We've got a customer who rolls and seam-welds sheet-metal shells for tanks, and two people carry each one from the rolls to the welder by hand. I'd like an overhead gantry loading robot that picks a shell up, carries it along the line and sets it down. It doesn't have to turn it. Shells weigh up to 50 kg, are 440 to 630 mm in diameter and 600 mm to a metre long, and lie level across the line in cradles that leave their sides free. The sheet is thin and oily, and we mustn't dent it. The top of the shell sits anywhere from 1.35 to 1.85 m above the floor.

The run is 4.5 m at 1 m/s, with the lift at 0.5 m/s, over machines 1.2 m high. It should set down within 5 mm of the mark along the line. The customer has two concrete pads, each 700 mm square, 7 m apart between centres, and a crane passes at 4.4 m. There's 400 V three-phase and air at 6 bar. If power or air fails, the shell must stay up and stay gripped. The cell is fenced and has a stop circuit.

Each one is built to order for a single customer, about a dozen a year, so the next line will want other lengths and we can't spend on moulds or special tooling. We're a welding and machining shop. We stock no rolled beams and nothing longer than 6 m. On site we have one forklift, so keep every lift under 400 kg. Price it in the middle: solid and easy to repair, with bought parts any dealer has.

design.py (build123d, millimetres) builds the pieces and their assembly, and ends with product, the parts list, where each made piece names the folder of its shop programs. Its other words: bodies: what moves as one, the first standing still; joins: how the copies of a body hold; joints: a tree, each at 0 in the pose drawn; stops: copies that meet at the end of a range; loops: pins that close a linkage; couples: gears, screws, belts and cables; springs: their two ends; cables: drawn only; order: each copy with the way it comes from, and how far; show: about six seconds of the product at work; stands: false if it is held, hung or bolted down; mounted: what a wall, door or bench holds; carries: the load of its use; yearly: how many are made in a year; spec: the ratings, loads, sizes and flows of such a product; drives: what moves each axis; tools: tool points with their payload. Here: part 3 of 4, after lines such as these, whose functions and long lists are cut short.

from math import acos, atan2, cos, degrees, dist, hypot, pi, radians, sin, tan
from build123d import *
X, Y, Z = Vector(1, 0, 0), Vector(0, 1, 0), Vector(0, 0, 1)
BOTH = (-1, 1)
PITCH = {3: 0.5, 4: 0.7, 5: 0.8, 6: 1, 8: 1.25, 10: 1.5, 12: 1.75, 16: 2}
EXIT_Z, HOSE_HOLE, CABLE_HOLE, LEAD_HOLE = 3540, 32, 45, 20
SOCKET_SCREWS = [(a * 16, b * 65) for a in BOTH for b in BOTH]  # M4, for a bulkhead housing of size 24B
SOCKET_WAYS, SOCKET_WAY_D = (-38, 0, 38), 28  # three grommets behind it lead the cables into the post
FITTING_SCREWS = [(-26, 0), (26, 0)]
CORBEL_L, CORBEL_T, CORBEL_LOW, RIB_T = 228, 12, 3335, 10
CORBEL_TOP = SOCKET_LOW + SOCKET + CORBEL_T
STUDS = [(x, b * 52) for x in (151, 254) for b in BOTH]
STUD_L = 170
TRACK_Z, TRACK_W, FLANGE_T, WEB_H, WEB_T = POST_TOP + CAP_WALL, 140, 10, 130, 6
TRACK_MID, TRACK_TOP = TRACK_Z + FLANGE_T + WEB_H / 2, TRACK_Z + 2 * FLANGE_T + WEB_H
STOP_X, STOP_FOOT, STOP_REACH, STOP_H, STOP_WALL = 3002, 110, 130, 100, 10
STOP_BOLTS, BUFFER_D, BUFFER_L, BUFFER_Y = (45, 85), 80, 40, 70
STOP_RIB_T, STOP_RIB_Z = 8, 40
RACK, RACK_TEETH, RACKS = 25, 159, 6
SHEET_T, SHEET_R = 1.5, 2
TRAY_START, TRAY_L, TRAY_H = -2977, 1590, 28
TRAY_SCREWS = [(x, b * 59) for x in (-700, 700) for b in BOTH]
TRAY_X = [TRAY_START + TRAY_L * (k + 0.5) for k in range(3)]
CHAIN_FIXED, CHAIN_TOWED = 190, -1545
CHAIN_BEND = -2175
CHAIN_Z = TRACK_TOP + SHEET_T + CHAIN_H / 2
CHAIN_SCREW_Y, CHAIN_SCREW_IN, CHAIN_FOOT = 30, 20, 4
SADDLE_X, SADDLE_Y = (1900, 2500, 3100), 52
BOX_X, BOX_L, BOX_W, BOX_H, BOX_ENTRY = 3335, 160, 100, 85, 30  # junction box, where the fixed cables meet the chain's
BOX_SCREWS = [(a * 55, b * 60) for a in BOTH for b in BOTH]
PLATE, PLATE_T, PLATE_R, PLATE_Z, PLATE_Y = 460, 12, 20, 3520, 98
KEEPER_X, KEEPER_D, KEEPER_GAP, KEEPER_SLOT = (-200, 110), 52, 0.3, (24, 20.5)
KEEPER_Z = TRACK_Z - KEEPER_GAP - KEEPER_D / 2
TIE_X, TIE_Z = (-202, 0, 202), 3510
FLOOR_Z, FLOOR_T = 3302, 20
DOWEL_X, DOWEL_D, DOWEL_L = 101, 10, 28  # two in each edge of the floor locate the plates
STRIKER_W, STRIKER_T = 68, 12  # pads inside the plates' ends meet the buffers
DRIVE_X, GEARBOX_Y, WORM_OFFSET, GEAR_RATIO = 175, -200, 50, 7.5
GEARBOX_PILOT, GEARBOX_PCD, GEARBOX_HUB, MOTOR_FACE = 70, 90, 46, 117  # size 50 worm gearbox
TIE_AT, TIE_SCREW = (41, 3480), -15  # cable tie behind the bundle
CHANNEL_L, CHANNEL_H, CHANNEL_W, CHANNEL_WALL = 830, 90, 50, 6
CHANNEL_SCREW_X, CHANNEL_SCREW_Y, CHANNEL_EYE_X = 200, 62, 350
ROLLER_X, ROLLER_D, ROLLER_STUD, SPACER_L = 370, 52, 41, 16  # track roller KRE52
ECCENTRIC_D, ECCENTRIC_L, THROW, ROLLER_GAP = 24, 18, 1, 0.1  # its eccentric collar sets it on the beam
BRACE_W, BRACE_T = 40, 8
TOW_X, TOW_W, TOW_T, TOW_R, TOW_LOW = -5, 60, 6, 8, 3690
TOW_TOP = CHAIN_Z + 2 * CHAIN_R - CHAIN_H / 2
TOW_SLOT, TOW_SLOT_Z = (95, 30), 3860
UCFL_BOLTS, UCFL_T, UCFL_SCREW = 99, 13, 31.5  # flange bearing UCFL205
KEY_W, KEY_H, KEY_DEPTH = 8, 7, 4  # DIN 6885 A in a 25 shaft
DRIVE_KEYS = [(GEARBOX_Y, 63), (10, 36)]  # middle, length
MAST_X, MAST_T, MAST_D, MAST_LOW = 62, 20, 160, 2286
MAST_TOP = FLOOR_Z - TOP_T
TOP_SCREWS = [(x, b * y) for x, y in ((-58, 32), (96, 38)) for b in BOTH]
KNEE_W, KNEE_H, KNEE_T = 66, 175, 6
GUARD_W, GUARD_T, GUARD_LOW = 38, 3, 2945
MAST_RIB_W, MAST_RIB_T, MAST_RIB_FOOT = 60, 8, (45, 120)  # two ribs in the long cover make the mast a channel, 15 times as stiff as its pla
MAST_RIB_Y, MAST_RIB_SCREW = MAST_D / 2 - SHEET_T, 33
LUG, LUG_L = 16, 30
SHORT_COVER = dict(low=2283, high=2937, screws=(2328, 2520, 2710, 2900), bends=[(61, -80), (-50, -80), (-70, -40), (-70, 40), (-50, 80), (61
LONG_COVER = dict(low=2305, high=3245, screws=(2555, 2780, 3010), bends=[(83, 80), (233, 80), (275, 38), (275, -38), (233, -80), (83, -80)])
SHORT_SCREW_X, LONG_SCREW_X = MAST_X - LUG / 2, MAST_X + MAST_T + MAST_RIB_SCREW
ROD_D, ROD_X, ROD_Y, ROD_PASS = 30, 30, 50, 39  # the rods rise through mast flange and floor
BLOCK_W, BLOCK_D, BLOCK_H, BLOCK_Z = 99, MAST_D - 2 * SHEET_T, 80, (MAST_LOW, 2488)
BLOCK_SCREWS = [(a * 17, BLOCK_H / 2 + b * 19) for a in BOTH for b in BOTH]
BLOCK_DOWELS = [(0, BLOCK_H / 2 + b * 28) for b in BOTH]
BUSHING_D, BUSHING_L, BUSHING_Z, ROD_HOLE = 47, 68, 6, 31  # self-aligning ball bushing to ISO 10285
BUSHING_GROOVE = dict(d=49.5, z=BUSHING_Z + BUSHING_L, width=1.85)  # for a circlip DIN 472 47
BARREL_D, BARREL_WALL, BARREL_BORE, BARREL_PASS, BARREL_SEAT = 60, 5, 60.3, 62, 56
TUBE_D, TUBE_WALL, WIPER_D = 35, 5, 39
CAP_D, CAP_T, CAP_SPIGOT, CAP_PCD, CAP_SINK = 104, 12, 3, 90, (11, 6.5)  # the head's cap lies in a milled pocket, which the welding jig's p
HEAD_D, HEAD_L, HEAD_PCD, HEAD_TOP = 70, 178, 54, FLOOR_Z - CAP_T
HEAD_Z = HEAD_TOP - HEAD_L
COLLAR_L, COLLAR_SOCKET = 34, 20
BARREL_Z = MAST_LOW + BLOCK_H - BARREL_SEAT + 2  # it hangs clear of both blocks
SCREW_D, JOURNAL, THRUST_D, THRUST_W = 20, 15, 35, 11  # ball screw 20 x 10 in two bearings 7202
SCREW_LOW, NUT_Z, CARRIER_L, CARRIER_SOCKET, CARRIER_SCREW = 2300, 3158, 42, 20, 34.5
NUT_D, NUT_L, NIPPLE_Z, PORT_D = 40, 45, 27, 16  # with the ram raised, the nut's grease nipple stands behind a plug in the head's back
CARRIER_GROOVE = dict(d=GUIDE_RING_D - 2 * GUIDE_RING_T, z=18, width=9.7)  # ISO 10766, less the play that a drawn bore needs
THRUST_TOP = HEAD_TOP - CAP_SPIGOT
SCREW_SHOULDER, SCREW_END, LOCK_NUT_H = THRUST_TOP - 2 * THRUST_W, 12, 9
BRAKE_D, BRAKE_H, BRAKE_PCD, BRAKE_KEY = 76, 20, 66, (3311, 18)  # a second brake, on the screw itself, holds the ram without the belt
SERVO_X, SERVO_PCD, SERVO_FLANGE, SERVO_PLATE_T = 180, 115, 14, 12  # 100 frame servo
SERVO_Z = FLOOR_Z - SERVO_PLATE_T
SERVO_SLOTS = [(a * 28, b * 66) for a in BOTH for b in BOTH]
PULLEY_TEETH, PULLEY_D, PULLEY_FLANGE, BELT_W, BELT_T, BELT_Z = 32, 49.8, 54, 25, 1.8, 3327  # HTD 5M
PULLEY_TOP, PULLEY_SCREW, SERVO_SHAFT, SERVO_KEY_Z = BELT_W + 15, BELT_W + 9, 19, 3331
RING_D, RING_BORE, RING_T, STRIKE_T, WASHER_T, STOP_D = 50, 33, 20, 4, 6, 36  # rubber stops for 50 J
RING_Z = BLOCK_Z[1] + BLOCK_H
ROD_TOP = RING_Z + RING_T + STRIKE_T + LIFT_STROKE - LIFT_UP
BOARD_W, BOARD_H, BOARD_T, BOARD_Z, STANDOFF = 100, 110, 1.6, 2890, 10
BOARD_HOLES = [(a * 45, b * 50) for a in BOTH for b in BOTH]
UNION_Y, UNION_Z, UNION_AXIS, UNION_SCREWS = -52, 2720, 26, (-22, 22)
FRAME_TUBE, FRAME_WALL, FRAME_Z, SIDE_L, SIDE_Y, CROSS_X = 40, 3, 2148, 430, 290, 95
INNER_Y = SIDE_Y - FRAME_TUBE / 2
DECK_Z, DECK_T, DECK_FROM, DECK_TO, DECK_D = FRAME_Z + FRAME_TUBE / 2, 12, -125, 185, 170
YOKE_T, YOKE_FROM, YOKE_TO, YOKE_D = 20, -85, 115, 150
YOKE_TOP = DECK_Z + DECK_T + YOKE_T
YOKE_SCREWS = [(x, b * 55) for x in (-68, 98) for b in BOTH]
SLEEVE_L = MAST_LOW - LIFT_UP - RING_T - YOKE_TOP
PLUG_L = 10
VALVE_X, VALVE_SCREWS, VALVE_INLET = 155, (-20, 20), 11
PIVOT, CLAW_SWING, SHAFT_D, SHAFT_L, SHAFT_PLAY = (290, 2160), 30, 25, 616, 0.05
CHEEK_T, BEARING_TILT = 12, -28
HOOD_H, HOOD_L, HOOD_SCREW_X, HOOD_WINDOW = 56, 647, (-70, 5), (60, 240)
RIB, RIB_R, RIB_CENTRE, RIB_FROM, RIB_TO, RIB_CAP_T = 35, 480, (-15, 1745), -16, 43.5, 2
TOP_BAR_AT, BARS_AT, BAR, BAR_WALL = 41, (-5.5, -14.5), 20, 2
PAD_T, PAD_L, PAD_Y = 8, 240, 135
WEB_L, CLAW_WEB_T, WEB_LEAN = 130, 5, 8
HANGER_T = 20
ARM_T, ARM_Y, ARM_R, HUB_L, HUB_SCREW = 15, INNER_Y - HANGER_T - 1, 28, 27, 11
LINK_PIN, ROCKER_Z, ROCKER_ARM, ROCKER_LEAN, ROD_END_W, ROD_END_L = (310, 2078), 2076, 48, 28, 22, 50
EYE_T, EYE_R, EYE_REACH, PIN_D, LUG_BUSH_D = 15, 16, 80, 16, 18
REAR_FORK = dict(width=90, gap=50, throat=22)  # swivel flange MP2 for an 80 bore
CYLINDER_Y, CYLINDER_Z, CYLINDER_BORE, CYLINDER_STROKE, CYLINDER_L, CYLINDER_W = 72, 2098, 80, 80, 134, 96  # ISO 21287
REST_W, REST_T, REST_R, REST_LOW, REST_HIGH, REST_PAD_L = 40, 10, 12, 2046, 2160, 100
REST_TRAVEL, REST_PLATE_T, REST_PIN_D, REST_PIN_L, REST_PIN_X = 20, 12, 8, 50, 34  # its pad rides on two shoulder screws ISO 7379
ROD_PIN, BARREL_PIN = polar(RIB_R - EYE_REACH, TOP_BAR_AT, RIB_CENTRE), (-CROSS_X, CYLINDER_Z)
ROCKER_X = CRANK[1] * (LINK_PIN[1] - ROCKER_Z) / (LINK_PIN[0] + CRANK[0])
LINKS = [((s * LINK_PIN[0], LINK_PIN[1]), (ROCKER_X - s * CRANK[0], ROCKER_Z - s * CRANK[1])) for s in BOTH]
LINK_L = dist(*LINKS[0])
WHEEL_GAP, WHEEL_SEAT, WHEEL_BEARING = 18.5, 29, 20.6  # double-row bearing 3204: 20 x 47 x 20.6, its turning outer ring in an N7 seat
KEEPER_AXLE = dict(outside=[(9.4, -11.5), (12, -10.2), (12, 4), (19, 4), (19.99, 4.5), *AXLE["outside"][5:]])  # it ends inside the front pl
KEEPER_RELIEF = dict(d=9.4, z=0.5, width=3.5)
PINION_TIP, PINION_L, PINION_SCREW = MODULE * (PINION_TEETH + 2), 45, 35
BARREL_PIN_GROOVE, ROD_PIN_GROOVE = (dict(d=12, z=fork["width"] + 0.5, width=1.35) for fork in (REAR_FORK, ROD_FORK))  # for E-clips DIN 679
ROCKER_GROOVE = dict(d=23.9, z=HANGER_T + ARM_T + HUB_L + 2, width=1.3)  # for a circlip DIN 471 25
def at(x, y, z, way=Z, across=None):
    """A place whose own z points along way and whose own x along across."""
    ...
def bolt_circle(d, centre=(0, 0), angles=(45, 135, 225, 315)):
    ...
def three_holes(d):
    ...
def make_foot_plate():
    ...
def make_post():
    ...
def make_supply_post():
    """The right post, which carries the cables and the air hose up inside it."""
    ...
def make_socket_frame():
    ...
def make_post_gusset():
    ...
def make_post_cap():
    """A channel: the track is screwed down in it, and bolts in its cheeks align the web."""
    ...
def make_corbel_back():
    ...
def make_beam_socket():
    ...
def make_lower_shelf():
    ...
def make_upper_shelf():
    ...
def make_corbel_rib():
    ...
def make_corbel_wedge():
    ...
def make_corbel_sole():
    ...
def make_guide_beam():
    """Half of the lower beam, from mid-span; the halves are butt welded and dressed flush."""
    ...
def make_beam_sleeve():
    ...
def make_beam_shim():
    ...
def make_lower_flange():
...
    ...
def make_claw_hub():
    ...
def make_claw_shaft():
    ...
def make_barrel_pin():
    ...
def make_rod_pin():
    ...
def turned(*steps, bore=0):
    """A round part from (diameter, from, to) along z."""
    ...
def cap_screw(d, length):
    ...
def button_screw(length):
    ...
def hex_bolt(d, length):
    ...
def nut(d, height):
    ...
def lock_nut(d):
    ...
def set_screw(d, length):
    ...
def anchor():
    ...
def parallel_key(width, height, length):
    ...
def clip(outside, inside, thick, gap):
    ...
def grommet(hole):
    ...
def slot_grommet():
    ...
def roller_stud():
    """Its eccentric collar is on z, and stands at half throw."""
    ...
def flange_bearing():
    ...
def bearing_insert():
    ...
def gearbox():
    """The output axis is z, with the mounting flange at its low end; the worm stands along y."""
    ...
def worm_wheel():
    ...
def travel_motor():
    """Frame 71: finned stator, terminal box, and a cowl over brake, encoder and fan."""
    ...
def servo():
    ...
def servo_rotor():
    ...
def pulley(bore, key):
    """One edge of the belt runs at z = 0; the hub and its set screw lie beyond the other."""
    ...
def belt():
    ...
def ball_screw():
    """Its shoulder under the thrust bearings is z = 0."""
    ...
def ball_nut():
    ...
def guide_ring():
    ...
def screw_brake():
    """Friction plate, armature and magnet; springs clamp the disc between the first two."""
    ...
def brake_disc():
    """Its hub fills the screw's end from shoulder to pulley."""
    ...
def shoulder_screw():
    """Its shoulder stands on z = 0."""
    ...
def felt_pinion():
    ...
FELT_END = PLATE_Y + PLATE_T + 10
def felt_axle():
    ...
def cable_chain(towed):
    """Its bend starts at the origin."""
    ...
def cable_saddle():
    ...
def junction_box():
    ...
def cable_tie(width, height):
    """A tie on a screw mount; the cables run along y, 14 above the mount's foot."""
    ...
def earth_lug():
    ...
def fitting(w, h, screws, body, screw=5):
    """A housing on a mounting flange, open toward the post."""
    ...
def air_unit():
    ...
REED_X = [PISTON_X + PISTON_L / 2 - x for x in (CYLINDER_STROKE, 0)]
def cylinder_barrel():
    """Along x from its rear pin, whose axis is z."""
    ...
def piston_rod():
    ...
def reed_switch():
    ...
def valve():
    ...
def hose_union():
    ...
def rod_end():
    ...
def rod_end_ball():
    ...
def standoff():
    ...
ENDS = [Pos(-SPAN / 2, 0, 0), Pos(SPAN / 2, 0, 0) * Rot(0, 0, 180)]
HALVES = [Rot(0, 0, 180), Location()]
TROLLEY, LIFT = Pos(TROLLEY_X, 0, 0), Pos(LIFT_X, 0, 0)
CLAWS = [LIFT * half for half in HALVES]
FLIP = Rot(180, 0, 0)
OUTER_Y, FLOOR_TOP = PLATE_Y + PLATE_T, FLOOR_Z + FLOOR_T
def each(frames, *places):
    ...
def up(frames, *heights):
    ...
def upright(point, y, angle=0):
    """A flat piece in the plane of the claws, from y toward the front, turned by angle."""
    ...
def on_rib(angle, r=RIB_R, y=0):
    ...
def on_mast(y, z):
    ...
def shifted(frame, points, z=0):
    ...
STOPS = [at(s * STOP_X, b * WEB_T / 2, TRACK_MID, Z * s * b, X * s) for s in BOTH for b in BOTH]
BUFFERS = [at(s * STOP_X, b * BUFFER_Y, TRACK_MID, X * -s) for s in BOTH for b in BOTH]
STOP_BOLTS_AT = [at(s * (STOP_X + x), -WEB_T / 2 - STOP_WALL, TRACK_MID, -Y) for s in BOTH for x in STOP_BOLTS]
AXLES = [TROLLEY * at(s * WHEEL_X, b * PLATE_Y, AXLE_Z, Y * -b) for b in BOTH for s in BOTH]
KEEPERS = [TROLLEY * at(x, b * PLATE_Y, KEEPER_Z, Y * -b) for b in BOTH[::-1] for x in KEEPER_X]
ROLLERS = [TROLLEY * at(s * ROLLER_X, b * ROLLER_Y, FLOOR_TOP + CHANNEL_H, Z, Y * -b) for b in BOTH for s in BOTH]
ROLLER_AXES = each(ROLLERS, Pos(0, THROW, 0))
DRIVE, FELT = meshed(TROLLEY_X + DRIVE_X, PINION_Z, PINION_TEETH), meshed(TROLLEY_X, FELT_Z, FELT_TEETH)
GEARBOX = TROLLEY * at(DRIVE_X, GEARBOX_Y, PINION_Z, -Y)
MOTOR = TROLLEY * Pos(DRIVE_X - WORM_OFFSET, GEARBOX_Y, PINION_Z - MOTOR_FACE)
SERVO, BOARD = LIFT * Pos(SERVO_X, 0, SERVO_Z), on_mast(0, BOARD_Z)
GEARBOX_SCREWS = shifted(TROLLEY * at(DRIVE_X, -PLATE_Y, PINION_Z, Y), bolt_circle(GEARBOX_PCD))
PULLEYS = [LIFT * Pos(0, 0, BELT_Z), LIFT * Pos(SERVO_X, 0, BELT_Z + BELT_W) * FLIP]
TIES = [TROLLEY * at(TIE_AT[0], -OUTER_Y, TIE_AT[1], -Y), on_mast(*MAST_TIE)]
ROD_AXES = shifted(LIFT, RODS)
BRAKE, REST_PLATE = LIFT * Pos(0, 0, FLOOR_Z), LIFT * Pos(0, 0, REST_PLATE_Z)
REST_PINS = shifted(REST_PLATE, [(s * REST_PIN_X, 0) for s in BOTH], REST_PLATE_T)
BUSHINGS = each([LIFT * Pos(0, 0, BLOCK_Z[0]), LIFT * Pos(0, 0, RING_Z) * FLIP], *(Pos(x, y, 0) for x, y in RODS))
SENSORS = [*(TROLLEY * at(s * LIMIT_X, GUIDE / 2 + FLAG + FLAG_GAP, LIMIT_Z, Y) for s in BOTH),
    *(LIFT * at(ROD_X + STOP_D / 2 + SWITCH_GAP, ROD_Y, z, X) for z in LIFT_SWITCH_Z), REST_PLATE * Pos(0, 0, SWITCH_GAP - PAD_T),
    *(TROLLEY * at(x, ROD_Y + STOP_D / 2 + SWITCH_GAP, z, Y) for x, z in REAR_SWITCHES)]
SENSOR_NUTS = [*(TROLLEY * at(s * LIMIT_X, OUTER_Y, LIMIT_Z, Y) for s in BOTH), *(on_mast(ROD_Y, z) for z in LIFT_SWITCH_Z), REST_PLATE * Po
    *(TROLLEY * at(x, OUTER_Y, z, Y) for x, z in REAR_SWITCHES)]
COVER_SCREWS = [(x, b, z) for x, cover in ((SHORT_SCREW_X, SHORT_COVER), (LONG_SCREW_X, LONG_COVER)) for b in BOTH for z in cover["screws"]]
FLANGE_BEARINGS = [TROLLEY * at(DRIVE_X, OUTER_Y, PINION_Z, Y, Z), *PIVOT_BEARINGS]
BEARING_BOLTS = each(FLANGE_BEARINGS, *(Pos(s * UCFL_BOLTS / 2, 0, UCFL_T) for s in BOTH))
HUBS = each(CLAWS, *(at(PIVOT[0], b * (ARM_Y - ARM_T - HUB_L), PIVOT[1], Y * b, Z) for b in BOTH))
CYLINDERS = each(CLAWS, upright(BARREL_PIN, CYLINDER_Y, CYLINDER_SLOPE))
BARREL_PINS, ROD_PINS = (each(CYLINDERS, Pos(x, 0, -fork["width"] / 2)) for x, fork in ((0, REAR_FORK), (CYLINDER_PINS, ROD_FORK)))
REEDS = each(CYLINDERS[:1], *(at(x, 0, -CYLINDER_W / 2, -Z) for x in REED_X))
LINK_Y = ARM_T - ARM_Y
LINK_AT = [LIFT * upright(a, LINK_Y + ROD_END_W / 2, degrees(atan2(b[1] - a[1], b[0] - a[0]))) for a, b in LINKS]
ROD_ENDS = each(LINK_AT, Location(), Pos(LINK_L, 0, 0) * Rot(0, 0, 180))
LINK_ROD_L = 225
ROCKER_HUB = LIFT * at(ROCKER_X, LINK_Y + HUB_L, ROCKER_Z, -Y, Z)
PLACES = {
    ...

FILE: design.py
    "Jack stud": each(ENDS, *(Pos(x, y, CORBEL_TOP - CORBEL_T + 0.5 + STUD_L) for x, y in STUDS)),
    "Stud nut": each(ENDS, *(Pos(x, y, CORBEL_TOP) for x, y in STUDS)),
    "Jack nut": each(ENDS, *(Pos(x, y, TRACK_Z) * FLIP for x, y in STUDS)),
    "Track nut": each(ENDS, *(Pos(x, y, TRACK_Z + FLANGE_T) for x, y in STUDS)),
    "Stop bracket": STOPS,
    "Stop rib": up(STOPS, *(b * STOP_RIB_Z - STOP_RIB_T / 2 for b in BOTH)),
    "Stop bolt": STOP_BOLTS_AT,
    "Stop nut": each(STOP_BOLTS_AT, Pos(0, 0, -WEB_T - 2 * STOP_WALL) * FLIP),
    "Buffer": BUFFERS,
    "Buffer nut": each(BUFFERS, Pos(0, 0, -STOP_WALL) * FLIP),
    "Chain tray": [at(x - (TRAY_L - 1) / 2, 0, TRACK_TOP, X) for x in TRAY_X],
    "Glide deck": [at(TRAY_X[-1] - (TRAY_L - 1) / 2, 0, TRACK_TOP + SHEET_T, X)],
    "Tray screw": [Pos(middle + x, y, TRACK_TOP + SHEET_T * (2 if middle == TRAY_X[-1] else 1)) for middle in TRAY_X for x, y in TRAY_SCREWS],
    "Lying chain": [at(CHAIN_BEND, 0, CHAIN_Z, -Y)],
    "Towed chain": [at(CHAIN_BEND, 0, CHAIN_Z, -Y)],
    "Chain screw": [Pos(CHAIN_FIXED - CHAIN_SCREW_IN, b * CHAIN_SCREW_Y, TRACK_TOP + SHEET_T + CHAIN_FOOT) for b in BOTH],
    "Tow screw": [Pos(CHAIN_TOWED - CHAIN_SCREW_IN, b * CHAIN_SCREW_Y, TOW_TOP + CHAIN_FOOT) for b in BOTH],
    "Cable saddle": [Pos(x, 0, TRACK_TOP) for x in SADDLE_X],
    "Saddle screw": [Pos(x, b * SADDLE_Y, TRACK_TOP + 2) for x in SADDLE_X for b in BOTH],
    "Junction box": [Pos(BOX_X, 0, TRACK_TOP)],
    "Box screw": shifted(Pos(BOX_X, 0, TRACK_TOP), BOX_SCREWS, 2),
    # trolley
    "Front plate": [TROLLEY * at(0, -PLATE_Y, PLATE_Z, -Y)],
    "Rear plate": [TROLLEY * at(0, OUTER_Y, PLATE_Z, -Y)],
    "Tow arm": [TROLLEY * at(TOW_X - TOW_W / 2, 0, TOW_TOP, X)],
    "Slot grommet": [TROLLEY * at(TOW_X, TOW[0][0], TOW_SLOT_Z, -Y, Z)],
    "Striker pad": [TROLLEY * at(s * (PLATE / 2 - STRIKER_T), b * (PLATE_Y - STRIKER_W / 2), TRACK_MID, X * s) for b in BOTH for s in BOTH],
    "Trolley floor": up([TROLLEY], FLOOR_Z),
    "Tension lug": [TROLLEY * at(PLATE / 2, 0, FLOOR_Z, -Y)],
    "Floor dowel": [TROLLEY * at(s * DOWEL_X, b * (OUTER_Y - DOWEL_L), FLOOR_Z + FLOOR_T / 2, Y * b) for b in BOTH for s in BOTH],
    "Tie rod": [TROLLEY * at(x, -PLATE_Y, TIE_Z, Y) for x in TIE_X],
    "Plate screw": [TROLLEY * at(x, b * OUTER_Y, z, Y * b) for b in BOTH for z in (TIE_Z, FLOOR_Z + FLOOR_T / 2) for x in TIE_X],
    "Wheel": up(AXLES, WHEEL_GAP),
    "Wheel bearing outer": up(AXLES, WHEEL_SEAT),
    "Wheel bearing inner": up(AXLES, WHEEL_SEAT),
    "Wheel circlip": up(AXLES, WHEEL_SEAT - 1.75),
    "Keeper roller": up(KEEPERS, WHEEL_SEAT),
    "Keeper race": up(KEEPERS, WHEEL_SEAT),
    "Wheel axle": AXLES + KEEPERS[:2],
    "Keeper axle": KEEPERS[2:],
    "Wheel sleeve": AXLES + KEEPERS,
    "Axle washer": each(AXLES + KEEPERS[:2], Pos(0, 0, -PLATE_T) * FLIP),
    "Axle nut": each(AXLES + KEEPERS[:2], Pos(0, 0, -PLATE_T - 3) * FLIP),
    "Guide channel": each([TROLLEY * half for half in HALVES[::-1]], at(0, 1 - PLATE_Y, FLOOR_TOP + CHANNEL_H / 2, Y, -X)),
    "Channel screw": [TROLLEY * at(a * CHANNEL_SCREW_X, b * CHANNEL_SCREW_Y, FLOOR_Z, -Z) for a in BOTH for b in BOTH],
    "Channel brace": [TROLLEY * Pos(s * ROLLER_X, 0, FLOOR_TOP - BRACE_T) for s in BOTH],
    "Brace screw": [TROLLEY * at(s * ROLLER_X, b * CHANNEL_SCREW_Y, FLOOR_TOP - BRACE_T, -Z) for s in BOTH for b in BOTH],
    "Channel nut": [TROLLEY * Pos(a * x, b * CHANNEL_SCREW_Y, FLOOR_TOP + CHANNEL_WALL) for x in (CHANNEL_SCREW_X, ROLLER_X) for a in BOTH for b in BOTH],
    "Roller stud": ROLLERS,
    "Guide roller": ROLLER_AXES,
    "Roller spacer": each(ROLLERS, Pos(0, 0, -CHANNEL_WALL) * FLIP),
    "Roller nut": each(ROLLER_AXES, Pos(0, 0, -CHANNEL_WALL - SPACER_L) * FLIP),
    "Gearbox": [GEARBOX],
    "Worm wheel": up([DRIVE], GEARBOX_Y),
    "Travel motor": [MOTOR],
    "Travel rotor": [MOTOR],
    "Gearbox washer": GEARBOX_SCREWS,
    "Gearbox screw": up(GEARBOX_SCREWS, 1.6),
    "Drive shaft": [DRIVE],
    "Gearbox key": [DRIVE * Pos(SHAFT_D / 2 - KEY_DEPTH, 0, DRIVE_KEYS[0][0])],
    "Pinion key": [DRIVE * Pos(SHAFT_D / 2 - KEY_DEPTH, 0, DRIVE_KEYS[1][0])],
    "Pinion": up([DRIVE], -RACK / 2),
    "Pinion screw": [DRIVE * at(SHAFT_D / 2 + KEY_H - KEY_DEPTH + 8, 0, PINION_SCREW - RACK / 2, X)],
    "End washer": [DRIVE * Pos(0, 0, GEARBOX_Y - GEARBOX_HUB) * FLIP, *up(ROD_AXES, ROD_TOP)],
    "End screw": [DRIVE * Pos(0, 0, GEARBOX_Y - GEARBOX_HUB - WASHER_T) * FLIP, *up(ROD_AXES, ROD_TOP + WASHER_T)],
    "Flange bearing": FLANGE_BEARINGS,
    "Bearing insert": FLANGE_BEARINGS,
    "Insert screw": each(FLANGE_BEARINGS, at(0, SHAFT_D / 2 + 6, UCFL_SCREW, Y)),
    "Bearing washer": BEARING_BOLTS,
    "Bearing bolt": up(BEARING_BOLTS, 2.5),
    "Felt axle": [FELT],
    "Felt pinion": [FELT],
    "Felt nut": up([FELT], OUTER_Y),
    "Grease canister": up([FELT], FELT_END),
    "Bundle tie": TIES[:1],
    "Spiral tie": TIES[1:],
    "Tie screw": each(TIES, Pos(0, TIE_SCREW, 3)),
    "Proximity switch": SENSORS[:4] + SENSORS[5:6],
    "Part sensor": SENSORS[4:5],
    "Belt switch": SENSORS[-1:],
    "Switch nut": SENSOR_NUTS,
    "Counter nut": [place * Pos(0, 0, -wall) * FLIP for place, wall in zip(SENSOR_NUTS, (PLATE_T, PLATE_T, MAST_T, MAST_T, REST_PLATE_T))],
    # lift
    "Mast": [LIFT * at(MAST_X, 0, MAST_LOW, X)],
    "Mast flange": up([LIFT], MAST_TOP),
    "Mast knee": [LIFT * at(MAST_X, b * (MAST_D - KNEE_T) / 2 + KNEE_T / 2, MAST_TOP, -Y) for b in BOTH],
    "Rod guard": [LIFT * at(MAST_X, b * (MAST_D / 2 - KNEE_T - GUARD_T / 2) + GUARD_T / 2, MAST_TOP, -Y) for b in BOTH],
    "Mast rib": [LIFT * at(MAST_X + MAST_T, b * (MAST_RIB_Y - MAST_RIB_T / 2) + MAST_RIB_T / 2, MAST_LOW, -Y) for b in BOTH],
    "Mast screw": shifted(LIFT, TOP_SCREWS, FLOOR_TOP),
    "Servo plate": [SERVO],
    "Cover lug": [LIFT * Pos(SHORT_SCREW_X, b * (BLOCK_D - LUG) / 2, z) for b in BOTH for z in SHORT_COVER["screws"] if z > RING_Z],
    "Cover screw": [LIFT * at(x, b * MAST_D / 2, z, Y * b) for x, b, z in COVER_SCREWS],
    "Short cover": up([LIFT], SHORT_COVER["low"]),
    "Long cover": up([LIFT], LONG_COVER["low"]),
    "Screw head": up([LIFT], HEAD_Z),
    "Port plug": [LIFT * at(0, HEAD_D / 2, NUT_Z + NIPPLE_Z, Y)],
    "Head cap": up([LIFT], HEAD_TOP),
    "Head screw": shifted(BRAKE, bolt_circle(HEAD_PCD), -CAP_SINK[1]),
    "Cap screw": shifted(BRAKE, three_holes(CAP_PCD)),
    "Screw brake": [BRAKE],
    "Brake disc": [BRAKE],
    "Brake key": [LIFT * Pos(SCREW_END / 2 - 2.5, 0, BRAKE_KEY[0])],
    "Brake screw": shifted(BRAKE, three_holes(BRAKE_PCD), BRAKE_H),
    "Barrel collar": up([LIFT], HEAD_Z - COLLAR_L),
    "Lift barrel": up([LIFT], BARREL_Z),
    "Lower guide block": up([LIFT], BLOCK_Z[0]),
    "Upper guide block": [LIFT * Pos(0, 0, BLOCK_Z[1] + BLOCK_H) * FLIP],

    "Block screw": [on_mast(y, z + v) for z in BLOCK_Z for y, v in BLOCK_SCREWS],
    "Block dowel": [on_mast(y, z + v) * Pos(0, 0, -28) for z in BLOCK_Z for y, v in BLOCK_DOWELS],
    "Ball bushing": up(BUSHINGS, BUSHING_Z),
    "Bushing circlip": up(BUSHINGS, BUSHING_GROOVE["z"]),
    "Wiper bush": up([LIFT], MAST_LOW),
    "Thrust bearing outer": up([LIFT], SCREW_SHOULDER, SCREW_SHOULDER + THRUST_W),
    "Thrust bearing inner": up([LIFT], SCREW_SHOULDER, SCREW_SHOULDER + THRUST_W),
    "Ball screw": up([LIFT], SCREW_SHOULDER),
    "Lock nut": up([LIFT], THRUST_TOP),
    "Screw key": [LIFT * Pos(SCREW_END / 2 - 2.5, 0, BELT_Z + PULLEY_TOP - 18)],
    "Screw pulley": PULLEYS[:1],
    "Tail bush": up([LIFT], SCREW_LOW),
    "Tail clip": up([LIFT], SCREW_LOW - 1.28),
    "Lift servo": [SERVO],
    "Lift rotor": [SERVO],
    "Servo screw": shifted(SERVO * FLIP, bolt_circle(SERVO_PCD), SERVO_FLANGE),
    "Slot washer": shifted(SERVO * FLIP, SERVO_SLOTS),
    "Slot screw": shifted(SERVO * FLIP, SERVO_SLOTS, 1.6),
    "Tension screw": [TROLLEY * at(PLATE / 2, 0, SERVO_Z + SERVO_PLATE_T / 2, X)],
    "Servo key": [LIFT * Pos(SERVO_X + SERVO_SHAFT / 2 - 3.5, 0, SERVO_KEY_Z)],
    "Servo pulley": PULLEYS[1:],
    "Pulley screw": [place * at(-bore / 2 - 6, 0, PULLEY_SCREW, -X) for place, bore in zip(PULLEYS, (SCREW_END, SERVO_SHAFT))],
    "Belt": up([LIFT], BELT_Z),
    "Standoff": shifted(BOARD, BOARD_HOLES),
    "Distribution board": up([BOARD], STANDOFF),
    "Board screw": shifted(BOARD, BOARD_HOLES, STANDOFF + BOARD_T),
    "Hose union": [on_mast(UNION_Y, UNION_Z)],
    "Union screw": [on_mast(UNION_Y, UNION_Z + v) * Pos(0, 0, 3) for v in UNION_SCREWS],
    # ram
    "Ball nut": up([LIFT], NUT_Z),
    "Nut nipple": [LIFT * at(0, NUT_D / 2, NUT_Z + NIPPLE_Z, Y)],
    "Nut carrier": up([LIFT], NUT_Z - CARRIER_L),
    "Guide ring": up([LIFT], NUT_Z - CARRIER_L + CARRIER_GROOVE["z"]),
    "Carrier screw": [LIFT * at(23, 0, NUT_Z - CARRIER_L + CARRIER_SCREW, X)],
    "Push tube": up([LIFT], YOKE_TOP + PLUG_L),
    "Tube plug": up([LIFT], YOKE_TOP),
    "Guide rod": up(ROD_AXES, YOKE_TOP),
    "Stop sleeve": up(ROD_AXES, YOKE_TOP),
    "Sleeve screw": each(ROD_AXES, at(RING_D / 2, 0, YOKE_TOP + SLEEVE_L / 2, X)),
    "Stop ring": up(ROD_AXES, YOKE_TOP + SLEEVE_L) + up(ROD_AXES, RING_Z),
    "Strike washer": up(ROD_AXES, RING_Z + RING_T),
    "Yoke": up([LIFT], YOKE_TOP - YOKE_T),
    "Ram screw": each([LIFT, *ROD_AXES], at(0, 0, YOKE_TOP - YOKE_T, -Z)),
    "Yoke screw": shifted(LIFT, YOKE_SCREWS, YOKE_TOP),
    # gripper
    "Side tube": [LIFT * at(0, b * SIDE_Y, FRAME_Z, X) for b in BOTH],
    "Cross tube": each(CLAWS, at(CROSS_X, 0, FRAME_Z, -Y)),
    "Head deck": up([LIFT], DECK_Z),
    "Bearing cheek": each(CLAWS, upright(PIVOT, CHEEK_T - INNER_Y), upright(PIVOT, INNER_Y)),
    "Cylinder hanger": each(CLAWS, *(upright(BARREL_PIN, CYLINDER_Y + EYE_T / 2 + b * (REAR_FORK["gap"] - EYE_T - 1) / 2) for b in BOTH)),
    "Rocker hanger": [LIFT * upright((ROCKER_X, ROCKER_Z), HANGER_T - INNER_Y)],
    "Shell rest": [LIFT * upright((0, REST_LOW), REST_W / 2)],
    "Rest plate": [REST_PLATE],
    "Rest pad": up([REST_PLATE], -PAD_T),
    "Rest screw": REST_PINS,
    "Rest spacer": REST_PINS,
    "Rest spring": REST_PINS,
    "Hood": each(CLAWS, upright(PIVOT, HOOD_L / 2)),
    "Hood end": each(CLAWS, upright(PIVOT, -HOOD_L / 2), upright(PIVOT, HOOD_L / 2 + SHEET_T)),
    "Hood screw": each(CLAWS, *(Pos(PIVOT[0] + x, b * (INNER_Y - CHEEK_T / 2), PIVOT[1] + HOOD_H) for x in HOOD_SCREW_X for b in BOTH)),
    "Valve": [LIFT * Pos(VALVE_X, 0, DECK_Z + DECK_T)],
    "Valve screw": [LIFT * Pos(VALVE_X, y, DECK_Z + DECK_T + 32) for y in VALVE_SCREWS],
    "Claw rib": each(CLAWS, *(upright(RIB_CENTRE, b * (INNER_Y + RIB / 2), RIB_FROM) for b in BOTH)),
    "Rib cap": each(CLAWS, *(on_rib(angle, y=b * (INNER_Y + RIB / 2)) * at(0, 0, 0, way) for angle, way in ((RIB_FROM, -Y), (RIB_TO, Y)) for b in BOTH)),
    "Top bar": each(CLAWS, on_rib(TOP_BAR_AT)),
    "Claw bar": each(CLAWS, *(on_rib(angle, RIB_R - (RIB - BAR) / 2 + 3) for angle in BARS_AT)),
    "Claw pad": each(CLAWS, *(on_rib(angle, RIB_R - RIB / 2 + 3, b * PAD_Y) * Rot(0, 0, 90) for angle in BARS_AT for b in BOTH)),
    "Claw web": each(CLAWS, *(on_rib(TOP_BAR_AT, y=b * INNER_Y) * Pos(2, -RIB / 2 - 0.35, 0) * Rot(0, 0, -WEB_LEAN) * at(-b * CLAW_WEB_T / 2, 0, 0, X * b,
        Z * b) for b in BOTH)),
    "Claw arm": each(CLAWS, on_rib(TOP_BAR_AT, y=ARM_T - ARM_Y), on_rib(TOP_BAR_AT, y=ARM_Y)),
    "Claw hub": HUBS,
    "Hub screw": each(HUBS, at(SHAFT_D / 2 + 10, 0, HUB_SCREW, X)),
    "Claw lug": each(CLAWS, upright(ROD_PIN, CYLINDER_Y + EYE_T / 2, TOP_BAR_AT - 90)),
    "Lug bush": each(CLAWS, upright(ROD_PIN, CYLINDER_Y + EYE_T / 2)),
    "Claw shaft": each(CLAWS, upright(PIVOT, 0)),
    "Cylinder barrel": CYLINDERS,
    "Piston rod": CYLINDERS,
    "Barrel pin": BARREL_PINS,
    "Rod pin": ROD_PINS,
    "Pin clip": up(BARREL_PINS, BARREL_PIN_GROOVE["z"]) + up(ROD_PINS, ROD_PIN_GROOVE["z"]),
    "Reed switch": REEDS,
    "Reed screw": up(REEDS, 6),
    "Rocker": [LIFT * upright((ROCKER_X, ROCKER_Z), LINK_Y, 90 + ROCKER_LEAN)],
    "Rocker hub": [ROCKER_HUB],
    "Grease nipple": [ROCKER_HUB * at(22.5, 0, HUB_SCREW, X)],
    "Rocker pin": [LIFT * at(ROCKER_X, -INNER_Y, ROCKER_Z, Y)],
    "Rocker circlip": [LIFT * at(ROCKER_X, ROCKER_GROOVE["z"] - INNER_Y, ROCKER_Z, Y)],
    "Link screw": [LIFT * at(x, LINK_Y + ROD_END_W, z, Y) for link in LINKS for x, z in link],
    "Rod end ball": ROD_ENDS,
    "Rod end": ROD_ENDS,
    "Link rod": each(LINK_AT, at((LINK_L + LINK_ROD_L) / 2, 0, 0, X)),
    "Link nut": each(ROD_ENDS, at(ROD_END_L, 0, 0, X)),
}


def copies(name, piece):
    return [place * piece for place in PLACES[name]]


if __name__ == "__main__":
    assembly = Compound(children=[
        *copies("Foot plate", make_foot_plate()),  # Foot plate
        *copies("Anchor", anchor()),  # Anchor
        *copies("Post", make_post()),  # Post
        *copies("Supply post", make_supply_post()),  # Supply post
        *copies("Post gusset", make_post_gusset()),  # Post gusset
        *copies("Post cap", make_post_cap()),  # Post cap
        *copies("Corbel back", make_corbel_back()),  # Corbel back
        *copies("Beam socket", make_beam_socket()),  # Beam socket
        *copies("Lower shelf", make_lower_shelf()),  # Lower shelf
        *copies("Upper shelf", make_upper_shelf()),  # Upper shelf
        *copies("Corbel rib", make_corbel_rib()),  # Corbel rib
        *copies("Corbel wedge", make_corbel_wedge()),  # Corbel wedge
        *copies("Corbel sole", make_corbel_sole()),  # Corbel sole
        *copies("Socket frame", make_socket_frame()),  # Socket frame
        *copies("Supply socket", fitting(43, 140, SOCKET_SCREWS, (42, 119, 29), 4)),  # Supply socket
        *copies("Stop box", fitting(66, 64, FITTING_SCREWS, (36, 64, 50))),  # Stop box
        *copies("Stop button", turned((22, 50, 62), (40, 62, 74))),  # Stop button
        *copies("Air unit", air_unit()),  # Air unit
        *copies("Socket screw", cap_screw(4, 12)),  # Socket screw
        *copies("Fitting screw", cap_screw(5, 8)),  # Fitting screw
        *copies("Earth lug", earth_lug()),  # Earth lug
        *copies("Earth screw", cap_screw(5, 6)),  # Earth screw
        *copies("Hose grommet", grommet(HOSE_HOLE)),  # Hose grommet
        *copies("Cable grommet", grommet(CABLE_HOLE)),  # Cable grommet
        *copies("Lead grommet", grommet(LEAD_HOLE)),  # Lead grommet
        *copies("Socket grommet", grommet(SOCKET_WAY_D)),  # Socket grommet
        *copies("Guide beam", make_guide_beam()),  # Guide beam
        *copies("Beam sleeve", make_beam_sleeve()),  # Beam sleeve
        *copies("Beam shim", make_beam_shim()),  # Beam shim
        *copies("Beam bolt", hex_bolt(12, 110)),  # Beam bolt
        *copies("Beam nut", lock_nut(12)),  # Beam nut
        *copies("Lower flange", make_lower_flange()),  # Lower flange
        *copies("Lower flange end", make_lower_flange_end()),  # Lower flange end
        *copies("Track web", make_track_web()),  # Track web
        *copies("Upper flange", make_upper_flange()),  # Upper flange
        *copies("Upper flange end", make_upper_flange_end()),  # Upper flange end
        *copies("Track rib", make_track_rib()),  # Track rib
        *copies("Rack seat", make_rack_seat()),  # Rack seat
        *copies("Limit flag", make_limit_flag()),  # Limit flag
        *copies("Rack", make_rack()),  # Rack
        *copies("Rack screw", cap_screw(6, 40)),  # Rack screw
        *copies("Track screw", cap_screw(12, 25)),  # Track screw
        *copies("Align bolt", hex_bolt(10, 100)),  # Align bolt
        *copies("Jack stud", turned((16, -STUD_L, 0))),  # Jack stud
        *copies("Stud nut", nut(16, 14.8)),  # Stud nut
        *copies("Jack nut", nut(16, 14.8)),  # Jack nut
        *copies("Track nut", nut(16, 14.8)),  # Track nut
        *copies("Stop bracket", make_stop_bracket()),  # Stop bracket
        *copies("Stop rib", make_stop_rib()),  # Stop rib
        *copies("Stop bolt", hex_bolt(12, 45)),  # Stop bolt
        *copies("Stop nut", lock_nut(12)),  # Stop nut
        *copies("Buffer", turned((12, -30, 0), (BUFFER_D, 0, BUFFER_L))),  # Buffer
        *copies("Buffer nut", lock_nut(12)),  # Buffer nut
        *copies("Chain tray", make_chain_tray()),  # Chain tray
        *copies("Glide deck", make_glide_deck()),  # Glide deck
        *copies("Tray screw", button_screw(10)),  # Tray screw
        *copies("Lying chain", cable_chain(towed=False)),  # Lying chain
        *copies("Towed chain", cable_chain(towed=True)),  # Towed chain
        *copies("Chain screw", cap_screw(6, 14)),  # Chain screw
        *copies("Tow screw", cap_screw(6, 10)),  # Tow screw
        *copies("Cable saddle", cable_saddle()),  # Cable saddle
        *copies("Saddle screw", button_screw(10)),  # Saddle screw
        *copies("Junction box", junction_box()),  # Junction box
        *copies("Box screw", button_screw(10)),  # Box screw
        *copies("Front plate", make_front_plate()),  # Front plate
        *copies("Rear plate", make_rear_plate()),  # Rear plate
        *copies("Tow arm", make_tow_arm()),  # Tow arm
        *copies("Slot grommet", slot_grommet()),  # Slot grommet
        *copies("Striker pad", make_striker_pad()),  # Striker pad
        *copies("Trolley floor", make_trolley_floor()),  # Trolley floor
        *copies("Tension lug", make_tension_lug()),  # Tension lug
        *copies("Floor dowel", turned((DOWEL_D, 0, DOWEL_L))),  # Floor dowel
        *copies("Tie rod", make_tie_rod()),  # Tie rod
        *copies("Plate screw", cap_screw(10, 30)),  # Plate screw
        *copies("Wheel", make_wheel()),  # Wheel
        *copies("Wheel bearing outer", turned((47, 0, WHEEL_BEARING), bore=33.1)),  # Wheel bearing outer
        *copies("Wheel bearing inner", turned((33, 0, WHEEL_BEARING), bore=20)),  # Wheel bearing inner
        *copies("Wheel circlip", clip(49.5, 41, 1.75, 9)),  # Wheel circlip
        *copies("Keeper roller", turned((KEEPER_D, 0, WHEEL_BEARING), bore=33.1)),  # Keeper roller
        *copies("Keeper race", turned((33, 0, WHEEL_BEARING), bore=20)),  # Keeper race
        *copies("Wheel axle", make_wheel_axle()),  # Wheel axle
        *copies("Keeper axle", make_keeper_axle()),  # Keeper axle
        *copies("Wheel sleeve", make_wheel_sleeve()),  # Wheel sleeve
        *copies("Axle washer", turned((50, 0, 3), bore=17)),  # Axle washer
        *copies("Axle nut", lock_nut(16)),  # Axle nut
        *copies("Guide channel", make_guide_channel()),  # Guide channel
        *copies("Channel screw", cap_screw(8, 40)),  # Channel screw
        *copies("Channel brace", make_channel_brace()),  # Channel brace
        *copies("Brace screw", cap_screw(8, 25)),  # Brace screw
        *copies("Channel nut", lock_nut(8)),  # Channel nut
        *copies("Roller stud", roller_stud()),  # Roller stud
        *copies("Guide roller", turned((ROLLER_D, 1.1, 24.9), bore=30.1)),  # Guide roller
        *copies("Roller spacer", make_roller_spacer()),  # Roller spacer
        *copies("Roller nut", nut(20, 10)),  # Roller nut
        *copies("Gearbox", gearbox()),  # Gearbox
        *copies("Worm wheel", worm_wheel()),  # Worm wheel
        *copies("Travel motor", travel_motor()),  # Travel motor
        *copies("Travel rotor", turned((17, -199, 0), (60, -149, -41), (23, 0.1, MOTOR_FACE + 55), (17, 0, 1))),  # Travel rotor
        *copies("Gearbox washer", turned((16, 0, 1.6), bore=8.4)),  # Gearbox washer
        *copies("Gearbox screw", cap_screw(8, 25)),  # Gearbox screw
        *copies("Drive shaft", make_drive_shaft()),  # Drive shaft
        *copies("Gearbox key", parallel_key(8, 7, 63)),  # Gearbox key
        *copies("Pinion key", parallel_key(8, 7, 36)),  # Pinion key
        *copies("Pinion", make_pinion()),  # Pinion
        *copies("Pinion screw", set_screw(6, 8)),  # Pinion screw
        *copies("End washer", make_end_washer()),  # End washer
        *copies("End screw", cap_screw(10, 20)),  # End screw
        *copies("Flange bearing", flange_bearing()),  # Flange bearing
        *copies("Bearing insert", bearing_insert()),  # Bearing insert
        *copies("Insert screw", set_screw(6, 6)),  # Insert screw
        *copies("Bearing washer", turned((24, 0, 2.5), bore=13)),  # Bearing washer
        *copies("Bearing bolt", hex_bolt(12, 30)),  # Bearing bolt
        *copies("Felt axle", felt_axle()),  # Felt axle
        *copies("Felt pinion", felt_pinion()),  # Felt pinion
        *copies("Felt nut", nut(16, 8)),  # Felt nut
        *copies("Grease canister", turned((10, -8, 0), (20, 0, 10), (50, 10, 85))),  # Grease canister
        *copies("Bundle tie", cable_tie(58, 11)),  # Bundle tie
        *copies("Spiral tie", cable_tie(6.5, 6.5)),  # Spiral tie
        *copies("Tie screw", button_screw(10)),  # Tie screw
        *copies("Proximity switch", turned((12, 0, 50), (10, 50, 60))),  # Proximity switch
        *copies("Part sensor", turned((12, 0, 50), (10, 50, 60))),  # Part sensor
        *copies("Belt switch", turned((12, 0, 50), (10, 50, 60))),  # Belt switch
        *copies("Switch nut", nut(12, 6)),  # Switch nut
        *copies("Counter nut", nut(12, 6)),  # Counter nut
        *copies("Mast", make_mast()),  # Mast
        *copies("Mast flange", make_mast_flange()),  # Mast flange
        *copies("Mast knee", make_mast_knee()),  # Mast knee
        *copies("Rod guard", make_rod_guard()),  # Rod guard
        *copies("Mast rib", make_mast_rib()),  # Mast rib
        *copies("Mast screw", cap_screw(10, 40)),  # Mast screw
        *copies("Servo plate", make_servo_plate()),  # Servo plate
        *copies("Cover lug", make_cover_lug()),  # Cover lug
        *copies("Cover screw", button_screw(10)),  # Cover screw
        *copies("Short cover", make_short_cover()),  # Short cover
        *copies("Long cover", make_long_cover()),  # Long cover
        *copies("Screw head", make_screw_head()),  # Screw head
        *copies("Port plug", turned((PORT_D + 0.4, -8, 0), (PORT_D + 4, 0, 2))),  # Port plug
        *copies("Head cap", make_head_cap()),  # Head cap
        *copies("Head screw", cap_screw(6, 20)),  # Head screw
        *copies("Cap screw", cap_screw(6, 20)),  # Cap screw
        *copies("Screw brake", screw_brake()),  # Screw brake
        *copies("Brake disc", brake_disc()),  # Brake disc
        *copies("Brake key", parallel_key(4, 4, BRAKE_KEY[1])),  # Brake key
        *copies("Brake screw", cap_screw(4, 30)),  # Brake screw
        *copies("Barrel collar", make_barrel_collar()),  # Barrel collar
        *copies("Lift barrel", make_lift_barrel()),  # Lift barrel
        *copies("Lower guide block", make_lower_guide_block()),  # Lower guide block
        *copies("Upper guide block", make_upper_guide_block()),  # Upper guide block
        *copies("Block screw", cap_screw(8, 35)),  # Block screw
        *copies("Block dowel", turned((8, 0, 28))),  # Block dowel
        *copies("Ball bushing", turned((BUSHING_D - 0.025, 0, BUSHING_L), bore=ROD_D + 0.04)),  # Ball bushing
        *copies("Bushing circlip", clip(49.5, 41, 1.75, 9)),  # Bushing circlip
        *copies("Wiper bush", turned((WIPER_D + 0.05, 0, BLOCK_H - BARREL_SEAT), bore=TUBE_D + 0.3)),  # Wiper bush
        *copies("Thrust bearing outer", turned((THRUST_D, 0, THRUST_W), bore=26.1)),  # Thrust bearing outer
        *copies("Thrust bearing inner", turned((26, 0, THRUST_W), bore=JOURNAL)),  # Thrust bearing inner
        *copies("Ball screw", ball_screw()),  # Ball screw
        *copies("Lock nut", turned((25, 0, LOCK_NUT_H), bore=JOURNAL)),  # Lock nut
        *copies("Screw key", parallel_key(4, 4, 25)),  # Screw key
        *copies("Screw pulley", pulley(SCREW_END, 4)),  # Screw pulley
        *copies("Tail bush", make_tail_bush()),  # Tail bush
        *copies("Tail clip", clip(20, 10, 1.2, 8.3)),  # Tail clip
        *copies("Lift servo", servo()),  # Lift servo
        *copies("Lift rotor", servo_rotor()),  # Lift rotor
        *copies("Servo screw", cap_screw(8, 25)),  # Servo screw
        *copies("Slot washer", turned((16, 0, 1.6), bore=8.4)),  # Slot washer
        *copies("Slot screw", cap_screw(8, 25)),  # Slot screw
        *copies("Tension screw", cap_screw(6, 40)),  # Tension screw
        *copies("Servo key", parallel_key(6, 6, 22)),  # Servo key
        *copies("Servo pulley", pulley(SERVO_SHAFT, 6)),  # Servo pulley
        *copies("Pulley screw", set_screw(6, 6)),  # Pulley screw
        *copies("Belt", belt()),  # Belt
        *copies("Standoff", standoff()),  # Standoff
        *copies("Distribution board", make_distribution_board()),  # Distribution board
        *copies("Board screw", cap_screw(3, 6)),  # Board screw
        *copies("Hose union", hose_union()),  # Hose union
        *copies("Union screw", cap_screw(5, 10)),  # Union screw
        *copies("Ball nut", ball_nut()),  # Ball nut
        *copies("Nut nipple", turned((6, -5.5, 0), (7.5, 0, 3))),  # Nut nipple
        *copies("Nut carrier", make_nut_carrier()),  # Nut carrier
        *copies("Guide ring", guide_ring()),  # Guide ring
        *copies("Carrier screw", set_screw(6, 8)),  # Carrier screw
        *copies("Push tube", make_push_tube()),  # Push tube
        *copies("Tube plug", make_tube_plug()),  # Tube plug
        *copies("Guide rod", make_guide_rod()),  # Guide rod
        *copies("Stop sleeve", make_stop_sleeve()),  # Stop sleeve
        *copies("Sleeve screw", set_screw(6, 10)),  # Sleeve screw
        *copies("Stop ring", make_stop_ring()),  # Stop ring
        *copies("Strike washer", turned((RING_D, 0, STRIKE_T), bore=31)),  # Strike washer
        *copies("Yoke", make_yoke()),  # Yoke
        *copies("Ram screw", cap_screw(12, 40)),  # Ram screw
        *copies("Yoke screw", cap_screw(10, 30)),  # Yoke screw
        *copies("Side tube", make_side_tube()),  # Side tube
        *copies("Cross tube", make_cross_tube()),  # Cross tube
        *copies("Head deck", make_head_deck()),  # Head deck
        *copies("Bearing cheek", make_bearing_cheek()),  # Bearing cheek
        *copies("Cylinder hanger", make_cylinder_hanger()),  # Cylinder hanger
        *copies("Rocker hanger", make_rocker_hanger()),  # Rocker hanger
        *copies("Shell rest", make_shell_rest()),  # Shell rest
        *copies("Rest plate", make_rest_plate()),  # Rest plate
        *copies("Rest pad", make_rest_pad()),  # Rest pad
        *copies("Rest screw", shoulder_screw()),  # Rest screw
        *copies("Rest spacer", turned((12, 0, REST_PIN_L - REST_T - REST_TRAVEL), bore=8.4)),  # Rest spacer
        *copies("Rest spring", make_rest_spring()),  # Rest spring
        *copies("Hood", make_hood()),  # Hood
        *copies("Hood end", make_hood_end()),  # Hood end
        *copies("Hood screw", button_screw(10)),  # Hood screw
        *copies("Valve", valve()),  # Valve
        *copies("Valve screw", cap_screw(4, 40)),  # Valve screw
        *copies("Claw rib", make_claw_rib()),  # Claw rib
        *copies("Rib cap", make_rib_cap()),  # Rib cap
        *copies("Top bar", make_top_bar()),  # Top bar
        *copies("Claw bar", make_claw_bar()),  # Claw bar
        *copies("Claw pad", make_claw_pad()),  # Claw pad
        *copies("Claw web", make_claw_web()),  # Claw web
        *copies("Claw arm", make_claw_arm()),  # Claw arm
        *copies("Claw hub", make_claw_hub()),  # Claw hub
        *copies("Hub screw", set_screw(8, 10)),  # Hub screw
        *copies("Claw lug", make_claw_lug()),  # Claw lug
        *copies("Lug bush", turned((LUG_BUSH_D + 0.05, 0, EYE_T), bore=PIN_D + 0.03)),  # Lug bush
        *copies("Claw shaft", make_claw_shaft()),  # Claw shaft
        *copies("Cylinder barrel", cylinder_barrel()),  # Cylinder barrel
        *copies("Piston rod", piston_rod()),  # Piston rod
        *copies("Barrel pin", make_barrel_pin()),  # Barrel pin
        *copies("Rod pin", make_rod_pin()),  # Rod pin
        *copies("Pin clip", clip(23, 12, 1.3, 10)),  # Pin clip
        *copies("Reed switch", reed_switch()),  # Reed switch
        *copies("Reed screw", cap_screw(3, 10)),  # Reed screw
        *copies("Rocker", make_rocker()),  # Rocker
        *copies("Rocker hub", make_claw_hub()),  # Rocker hub
        *copies("Grease nipple", turned((8, -5.5, 0), (10, 0, 4), (6.5, 4, 10))),  # Grease nipple
        *copies("Rocker pin", make_rocker_pin()),  # Rocker pin
        *copies("Rocker circlip", clip(29.5, 23.9, 1.2, 4)),  # Rocker circlip
        *copies("Link screw", cap_screw(12, 35)),  # Link screw
        *copies("Rod end ball", rod_end_ball()),  # Rod end ball
        *copies("Rod end", rod_end()),  # Rod end
        *copies("Link rod", turned((12, -LINK_ROD_L, 0))),  # Link rod
        *copies("Link nut", nut(12, 6)),  # Link nut
    ])


# ---------------------------------------------------------------- The product

S235, C45, DC01, STAINLESS = "mild steel S235", "steel C45", "steel DC01", "stainless steel 304"
ALUMINIUM, SHAFTING, NBR = "aluminium 6061-T6", "hardened shaft steel", "rubber NBR"
FRAME_GREY, CREAM, ORANGE, YELLOW = "#b5b2a5 paint", "#d6d0bd paint", "#d4552c paint", "#d6ab48 paint"
BLACK, DARK_GREY, OXIDE, ZINC = "#232425 paint", "#45484a paint", "blackened steel", "zinc steel"

GEARED_MOTOR = "worm gearbox size 50, ratio 7.5, with 0.75 kW 400 V two-pole motor, 4 N m brake, encoder and thermal protector"
SERVO_MOTOR = "AC servo motor 1.5 kW 400 V, 4.8 N m at 3000 rpm, 8 N m brake, absolute encoder, thermal protector"
BALL_SCREW = "ball screw 20 x 10 with machined ends and threaded nut"
AIR_CYLINDER = "compact air cylinder ISO 21287 80 x 80 with extended rod, swivel flange and rod clevis"
ROD_END, KEEPER_ROLLER = "rod end bearing M12, female, PTFE-lined, with spacers", "double-row track roller bearing LR5204-2RS"
WHEEL_BEARINGS, THRUST_BEARINGS = "double-row ball bearing 3204-2RS C3", "angular contact ball bearing 7202-2RS"
FLANGE_UNIT, TRACK_ROLLER = "flange ball bearing UCFL205, sealed", "stud track roller bearing with eccentric collar KRE52-PP"
CABLE_CHAIN = "cable chain 78 x 28, bend radius 75, for gliding, with pivoting end brackets and strain-relief combs"
GREASER, STOP_SWITCH = "felt lubricating pinion, module 2, on its axle", "emergency stop switch 24 V, two break contacts"
SCREW_BRAKE = "flat spring-applied brake 24 V 12 W, 4 N m, bore 12"


def made(folder, material, finish, *threads):
    return {"folder": folder, "material": material, "finish": finish, **({"threads": threads} if threads else {})}


def standard(name, finish=ZINC):
    return {"bought": name, "finish": finish}


def unit(name, finish, grams, *threads, **more):
    return {"bought": name, "finish": finish, "grams": grams, **({"threads": threads} if threads else {}), **more}


def male(d, pitch, z0, z1, y=0):
    return {"male": True, "d": d, "pitch": pitch, "from": [0, y, z0], "to": [0, y, z1]}


def female(d, start, end, pitch=None):
    return {"male": False, "d": d, "pitch": pitch or PITCH[d], "from": start, "to": end}


def hub_thread(bore):
    return female(6, (-bore / 2 - 6.5, 0, PULLEY_SCREW), (-bore / 2, 0, PULLEY_SCREW))


GEARBOX_THREADS = [female(8, (x, y, GEARBOX_Y + OUTER_Y), (x, y, GEARBOX_Y + OUTER_Y + 14)) for x, y in bolt_circle(GEARBOX_PCD)]
REED_THREADS = [female(3, (x, 0, -CYLINDER_W / 2), (x, 0, 5 - CYLINDER_W / 2)) for x in REED_X]
KEEPER_THREADS = [female(12, (x, KEEPER_Z - PLATE_Z, 0), (x, KEEPER_Z - PLATE_Z, PLATE_T)) for x in KEEPER_X]

PIECES = {
    "Foot plate": made("foot_plate", S235, FRAME_GREY),
    "Anchor": unit("chemical anchor M20 with nut and washer", ZINC, 240),
    "Post": made("post", S235, FRAME_GREY),
    "Supply post": made("supply_post", S235, FRAME_GREY),
    "Post gusset": made("post_gusset", S235, FRAME_GREY),
    "Post cap": made("post_cap", S235, FRAME_GREY),
    "Corbel back": made("corbel_back", S235, FRAME_GREY),
    "Beam socket": made("beam_socket", S235, FRAME_GREY),
    "Lower shelf": made("lower_shelf", S235, FRAME_GREY),
    "Upper shelf": made("upper_shelf", S235, FRAME_GREY),
    "Corbel rib": made("corbel_rib", S235, FRAME_GREY),
    "Corbel wedge": made("corbel_wedge", S235, FRAME_GREY),
    "Corbel sole": made("corbel_sole", S235, FRAME_GREY),
    "Socket frame": made("socket_frame", S235, FRAME_GREY),
    "Supply socket": unit("heavy-duty bulkhead connector, size 24B, 400 V 16 A with earth pin, and 24 V signal inserts", "grey paint", 350),
    "Stop box": unit(STOP_SWITCH, "yellow plastic", 120),
    "Stop button": unit(STOP_SWITCH, "red plastic", 25),
    "Air unit": unit("air filter regulator G1/4 with lockable shut-off, 24 V safety dump valve and pressure switch, 10 bar", "grey plastic", 680),
    "Socket screw": standard("ISO4762 M4x12", OXIDE),
    "Fitting screw": standard("ISO4762 M5x8", OXIDE),
    "Earth lug": unit("crimp ring terminal M5 for 4 mm2 earth wire, toothed", "tin", 2, material="copper"),
    "Earth screw": standard("ISO4762 M5x6", OXIDE),
    "Hose grommet": unit("rubber grommet 32", "black rubber", 6, material="rubber"),
    "Cable grommet": unit("rubber grommet 45", "black rubber", 9, material="rubber"),
    "Lead grommet": unit("rubber grommet 20", "black rubber", 3, material="rubber"),
    "Socket grommet": unit("rubber grommet 28", "black rubber", 5, material="rubber"),
    "Guide beam": made("guide_beam", S235, FRAME_GREY),
    "Beam sleeve": made("beam_sleeve", S235, FRAME_GREY),
    "Beam shim": made("beam_shim", DC01, ZINC),
    "Beam bolt": standard("ISO4017 M12x110"),
    "Beam nut": standard("ISO7040 M12"),
    "Lower flange": made("lower_flange", S235, FRAME_GREY),
    "Lower flange end": made("lower_flange_end", S235, FRAME_GREY),
    "Track web": made("track_web", S235, FRAME_GREY),
    "Upper flange": made("upper_flange", S235, FRAME_GREY),
    "Upper flange end": made("upper_flange_end", S235, FRAME_GREY),
    "Track rib": made("track_rib", S235, FRAME_GREY),
    "Rack seat": made("rack_seat", S235, FRAME_GREY),
    "Limit flag": made("limit_flag", S235, FRAME_GREY),
    "Rack": made("rack", C45, OXIDE),
    "Rack screw": standard("ISO4762 M6x40", OXIDE),
    "Track screw": standard("ISO4762 M12x25", OXIDE),
    "Align bolt": standard("ISO4017 M10x100", OXIDE),
    "Jack stud": standard("ROD M16x170", FRAME_GREY),
    "Stud nut": standard("ISO4032 M16", FRAME_GREY),
    "Jack nut": standard("ISO4032 M16", FRAME_GREY),
    "Track nut": standard("ISO4032 M16", FRAME_GREY),
    "Stop bracket": made("stop_bracket", S235, DARK_GREY),
    "Stop rib": made("stop_rib", S235, DARK_GREY),
    "Stop bolt": standard("ISO4017 M12x45"),
    "Stop nut": standard("ISO7040 M12"),
    "Buffer": unit("cellular polyurethane buffer 80 x 40 with M12 stud", "#9a4a2a rubber", 250, male(12, 1.75, 0, -30)),
    "Buffer nut": standard("ISO7040 M12"),
    "Chain tray": made("chain_tray", DC01, CREAM),
    "Glide deck": made("glide_deck", "galvanised steel DX51D", ZINC),
    "Tray screw": standard("ISO7380 M5x10"),
    "Lying chain": unit(CABLE_CHAIN, "black plastic", 2820, material="PA6"),
    "Towed chain": unit(CABLE_CHAIN, "black plastic", 950, material="PA6"),
    "Chain screw": standard("ISO4762 M6x14", OXIDE),
    "Tow screw": standard("ISO4762 M6x10", OXIDE),
    "Cable saddle": unit("rubber-lined cable saddle 80 x 12", ZINC, 45),
    "Saddle screw": standard("ISO7380 M5x10"),
    "Junction box": unit("terminal box 160 x 100 x 85, polycarbonate, with clamping cable entries", "#d6d0bd plastic", 450),
    "Box screw": standard("ISO7380 M5x10"),
    "Front plate": made("front_plate", S235, ORANGE, *KEEPER_THREADS),
    "Rear plate": made("rear_plate", S235, ORANGE),
    "Tow arm": made("tow_arm", S235, ORANGE),
    "Slot grommet": unit("oval rubber grommet 95 x 30", "black rubber", 12, material="rubber"),
    "Striker pad": made("striker_pad", S235, ORANGE),
    "Trolley floor": made("trolley_floor", S235, ORANGE),
    "Tension lug": made("tension_lug", S235, ORANGE),
    "Floor dowel": standard("ISO2338 10x28", "steel"),
    "Tie rod": made("tie_rod", S235, ORANGE),
    "Plate screw": standard("ISO4762 M10x30", OXIDE),
    "Wheel": made("wheel", C45, OXIDE),
    "Wheel bearing outer": unit(WHEEL_BEARINGS, "steel", 100),
    "Wheel bearing inner": unit(WHEEL_BEARINGS, "steel", 60),
    "Wheel circlip": unit("circlip DIN 472 47", OXIDE, 7),
    "Keeper roller": unit(KEEPER_ROLLER, "steel", 150),
    "Keeper race": unit(KEEPER_ROLLER, "steel", 60),
    "Wheel axle": made("wheel_axle", C45, OXIDE),

    "Keeper axle": made("keeper_axle", C45, OXIDE, male(12, 1.75, KEEPER_RELIEF["z"], KEEPER_AXLE["outside"][0][1])),
    "Wheel sleeve": made("wheel_sleeve", C45, OXIDE),
    "Axle washer": unit("large washer ISO 7093 M16", OXIDE, 41),
    "Axle nut": standard("ISO7040 M16", OXIDE),
    "Guide channel": made("guide_channel", S235, BLACK),
    "Channel screw": standard("ISO4762 M8x40", OXIDE),
    "Channel brace": made("channel_brace", S235, ORANGE),
    "Brace screw": standard("ISO4762 M8x25", OXIDE),
    "Channel nut": standard("ISO7040 M8"),
    "Roller stud": unit(TRACK_ROLLER, "steel", 240, male(20, 1.5, -20, -ROLLER_STUD, THROW)),
    "Guide roller": unit(TRACK_ROLLER, OXIDE, 240),
    "Roller spacer": made("roller_spacer", S235, ZINC),
    "Roller nut": standard("ISO4035 M20x1.5"),
    "Gearbox": unit(GEARED_MOTOR, DARK_GREY, 2900, *GEARBOX_THREADS),
    "Worm wheel": unit(GEARED_MOTOR, "steel", 1000),
    "Travel motor": unit(GEARED_MOTOR, DARK_GREY, 7000),
    "Travel rotor": unit(GEARED_MOTOR, "steel", 2600),
    "Gearbox washer": standard("ISO7089 M8"),
    "Gearbox screw": standard("ISO4762 M8x25", OXIDE),
    "Drive shaft": made("drive_shaft", C45, OXIDE),
    "Gearbox key": unit("parallel key DIN 6885 A 8 x 7 x 63", "steel", 26),
    "Pinion key": unit("parallel key DIN 6885 A 8 x 7 x 36", "steel", 15),
    "Pinion": made("pinion", "case-hardening steel 16MnCr5", "steel"),
    "Pinion screw": standard("ISO4026 M6x8", OXIDE),
    "End washer": made("end_washer", C45, ZINC),
    "End screw": standard("ISO4762 M10x20", OXIDE),
    "Flange bearing": unit(FLANGE_UNIT, DARK_GREY, 480),
    "Bearing insert": unit(FLANGE_UNIT, "steel", 120, female(6, (0, 17, UCFL_SCREW), (0, SHAFT_D / 2, UCFL_SCREW))),
    "Insert screw": standard("ISO4026 M6x6", OXIDE),
    "Bearing washer": standard("ISO7089 M12"),
    "Bearing bolt": standard("ISO4017 M12x30"),
    "Felt axle": unit(GREASER, "steel", 230, male(16, 2, PLATE_Y, FELT_END), female(10, (0, 0, FELT_END), (0, 0, FELT_END - 10))),
    "Felt pinion": unit(GREASER, "white felt", 12, material="felt"),
    "Felt nut": standard("ISO4035 M16"),
    "Grease canister": unit("automatic grease canister, 60 cm3", "white plastic", 140, male(10, 1.5, 0, -8)),
    "Bundle tie": unit("cable tie 8 wide on a screw mount", "black plastic", 6, material="PA6"),
    "Spiral tie": unit("short cable tie on a screw mount", "black plastic", 4, material="PA6"),
    "Tie screw": standard("ISO7380 M5x10"),
    "Proximity switch": unit("inductive proximity sensor M12, quasi-flush, range 8 mm, 24 V PNP, with plug", "nickel", 25, male(12, 1, 0, 50)),
    "Part sensor": unit("inductive proximity sensor M12, flush, range 4 mm, 24 V PNP, with plug", "nickel", 25, male(12, 1, 0, 50)),
    "Belt switch": unit("photoelectric sensor M12, background suppression at 60 mm, 24 V PNP, with plug", "nickel", 25, male(12, 1, 0, 50)),
    "Switch nut": standard("ISO4035 M12x1"),
    "Counter nut": standard("ISO4035 M12x1"),
    "Mast": made("mast", S235, ORANGE),
    "Mast flange": made("mast_flange", S235, ORANGE),
    "Mast knee": made("mast_knee", S235, ORANGE),
    "Rod guard": made("rod_guard", S235, ORANGE),
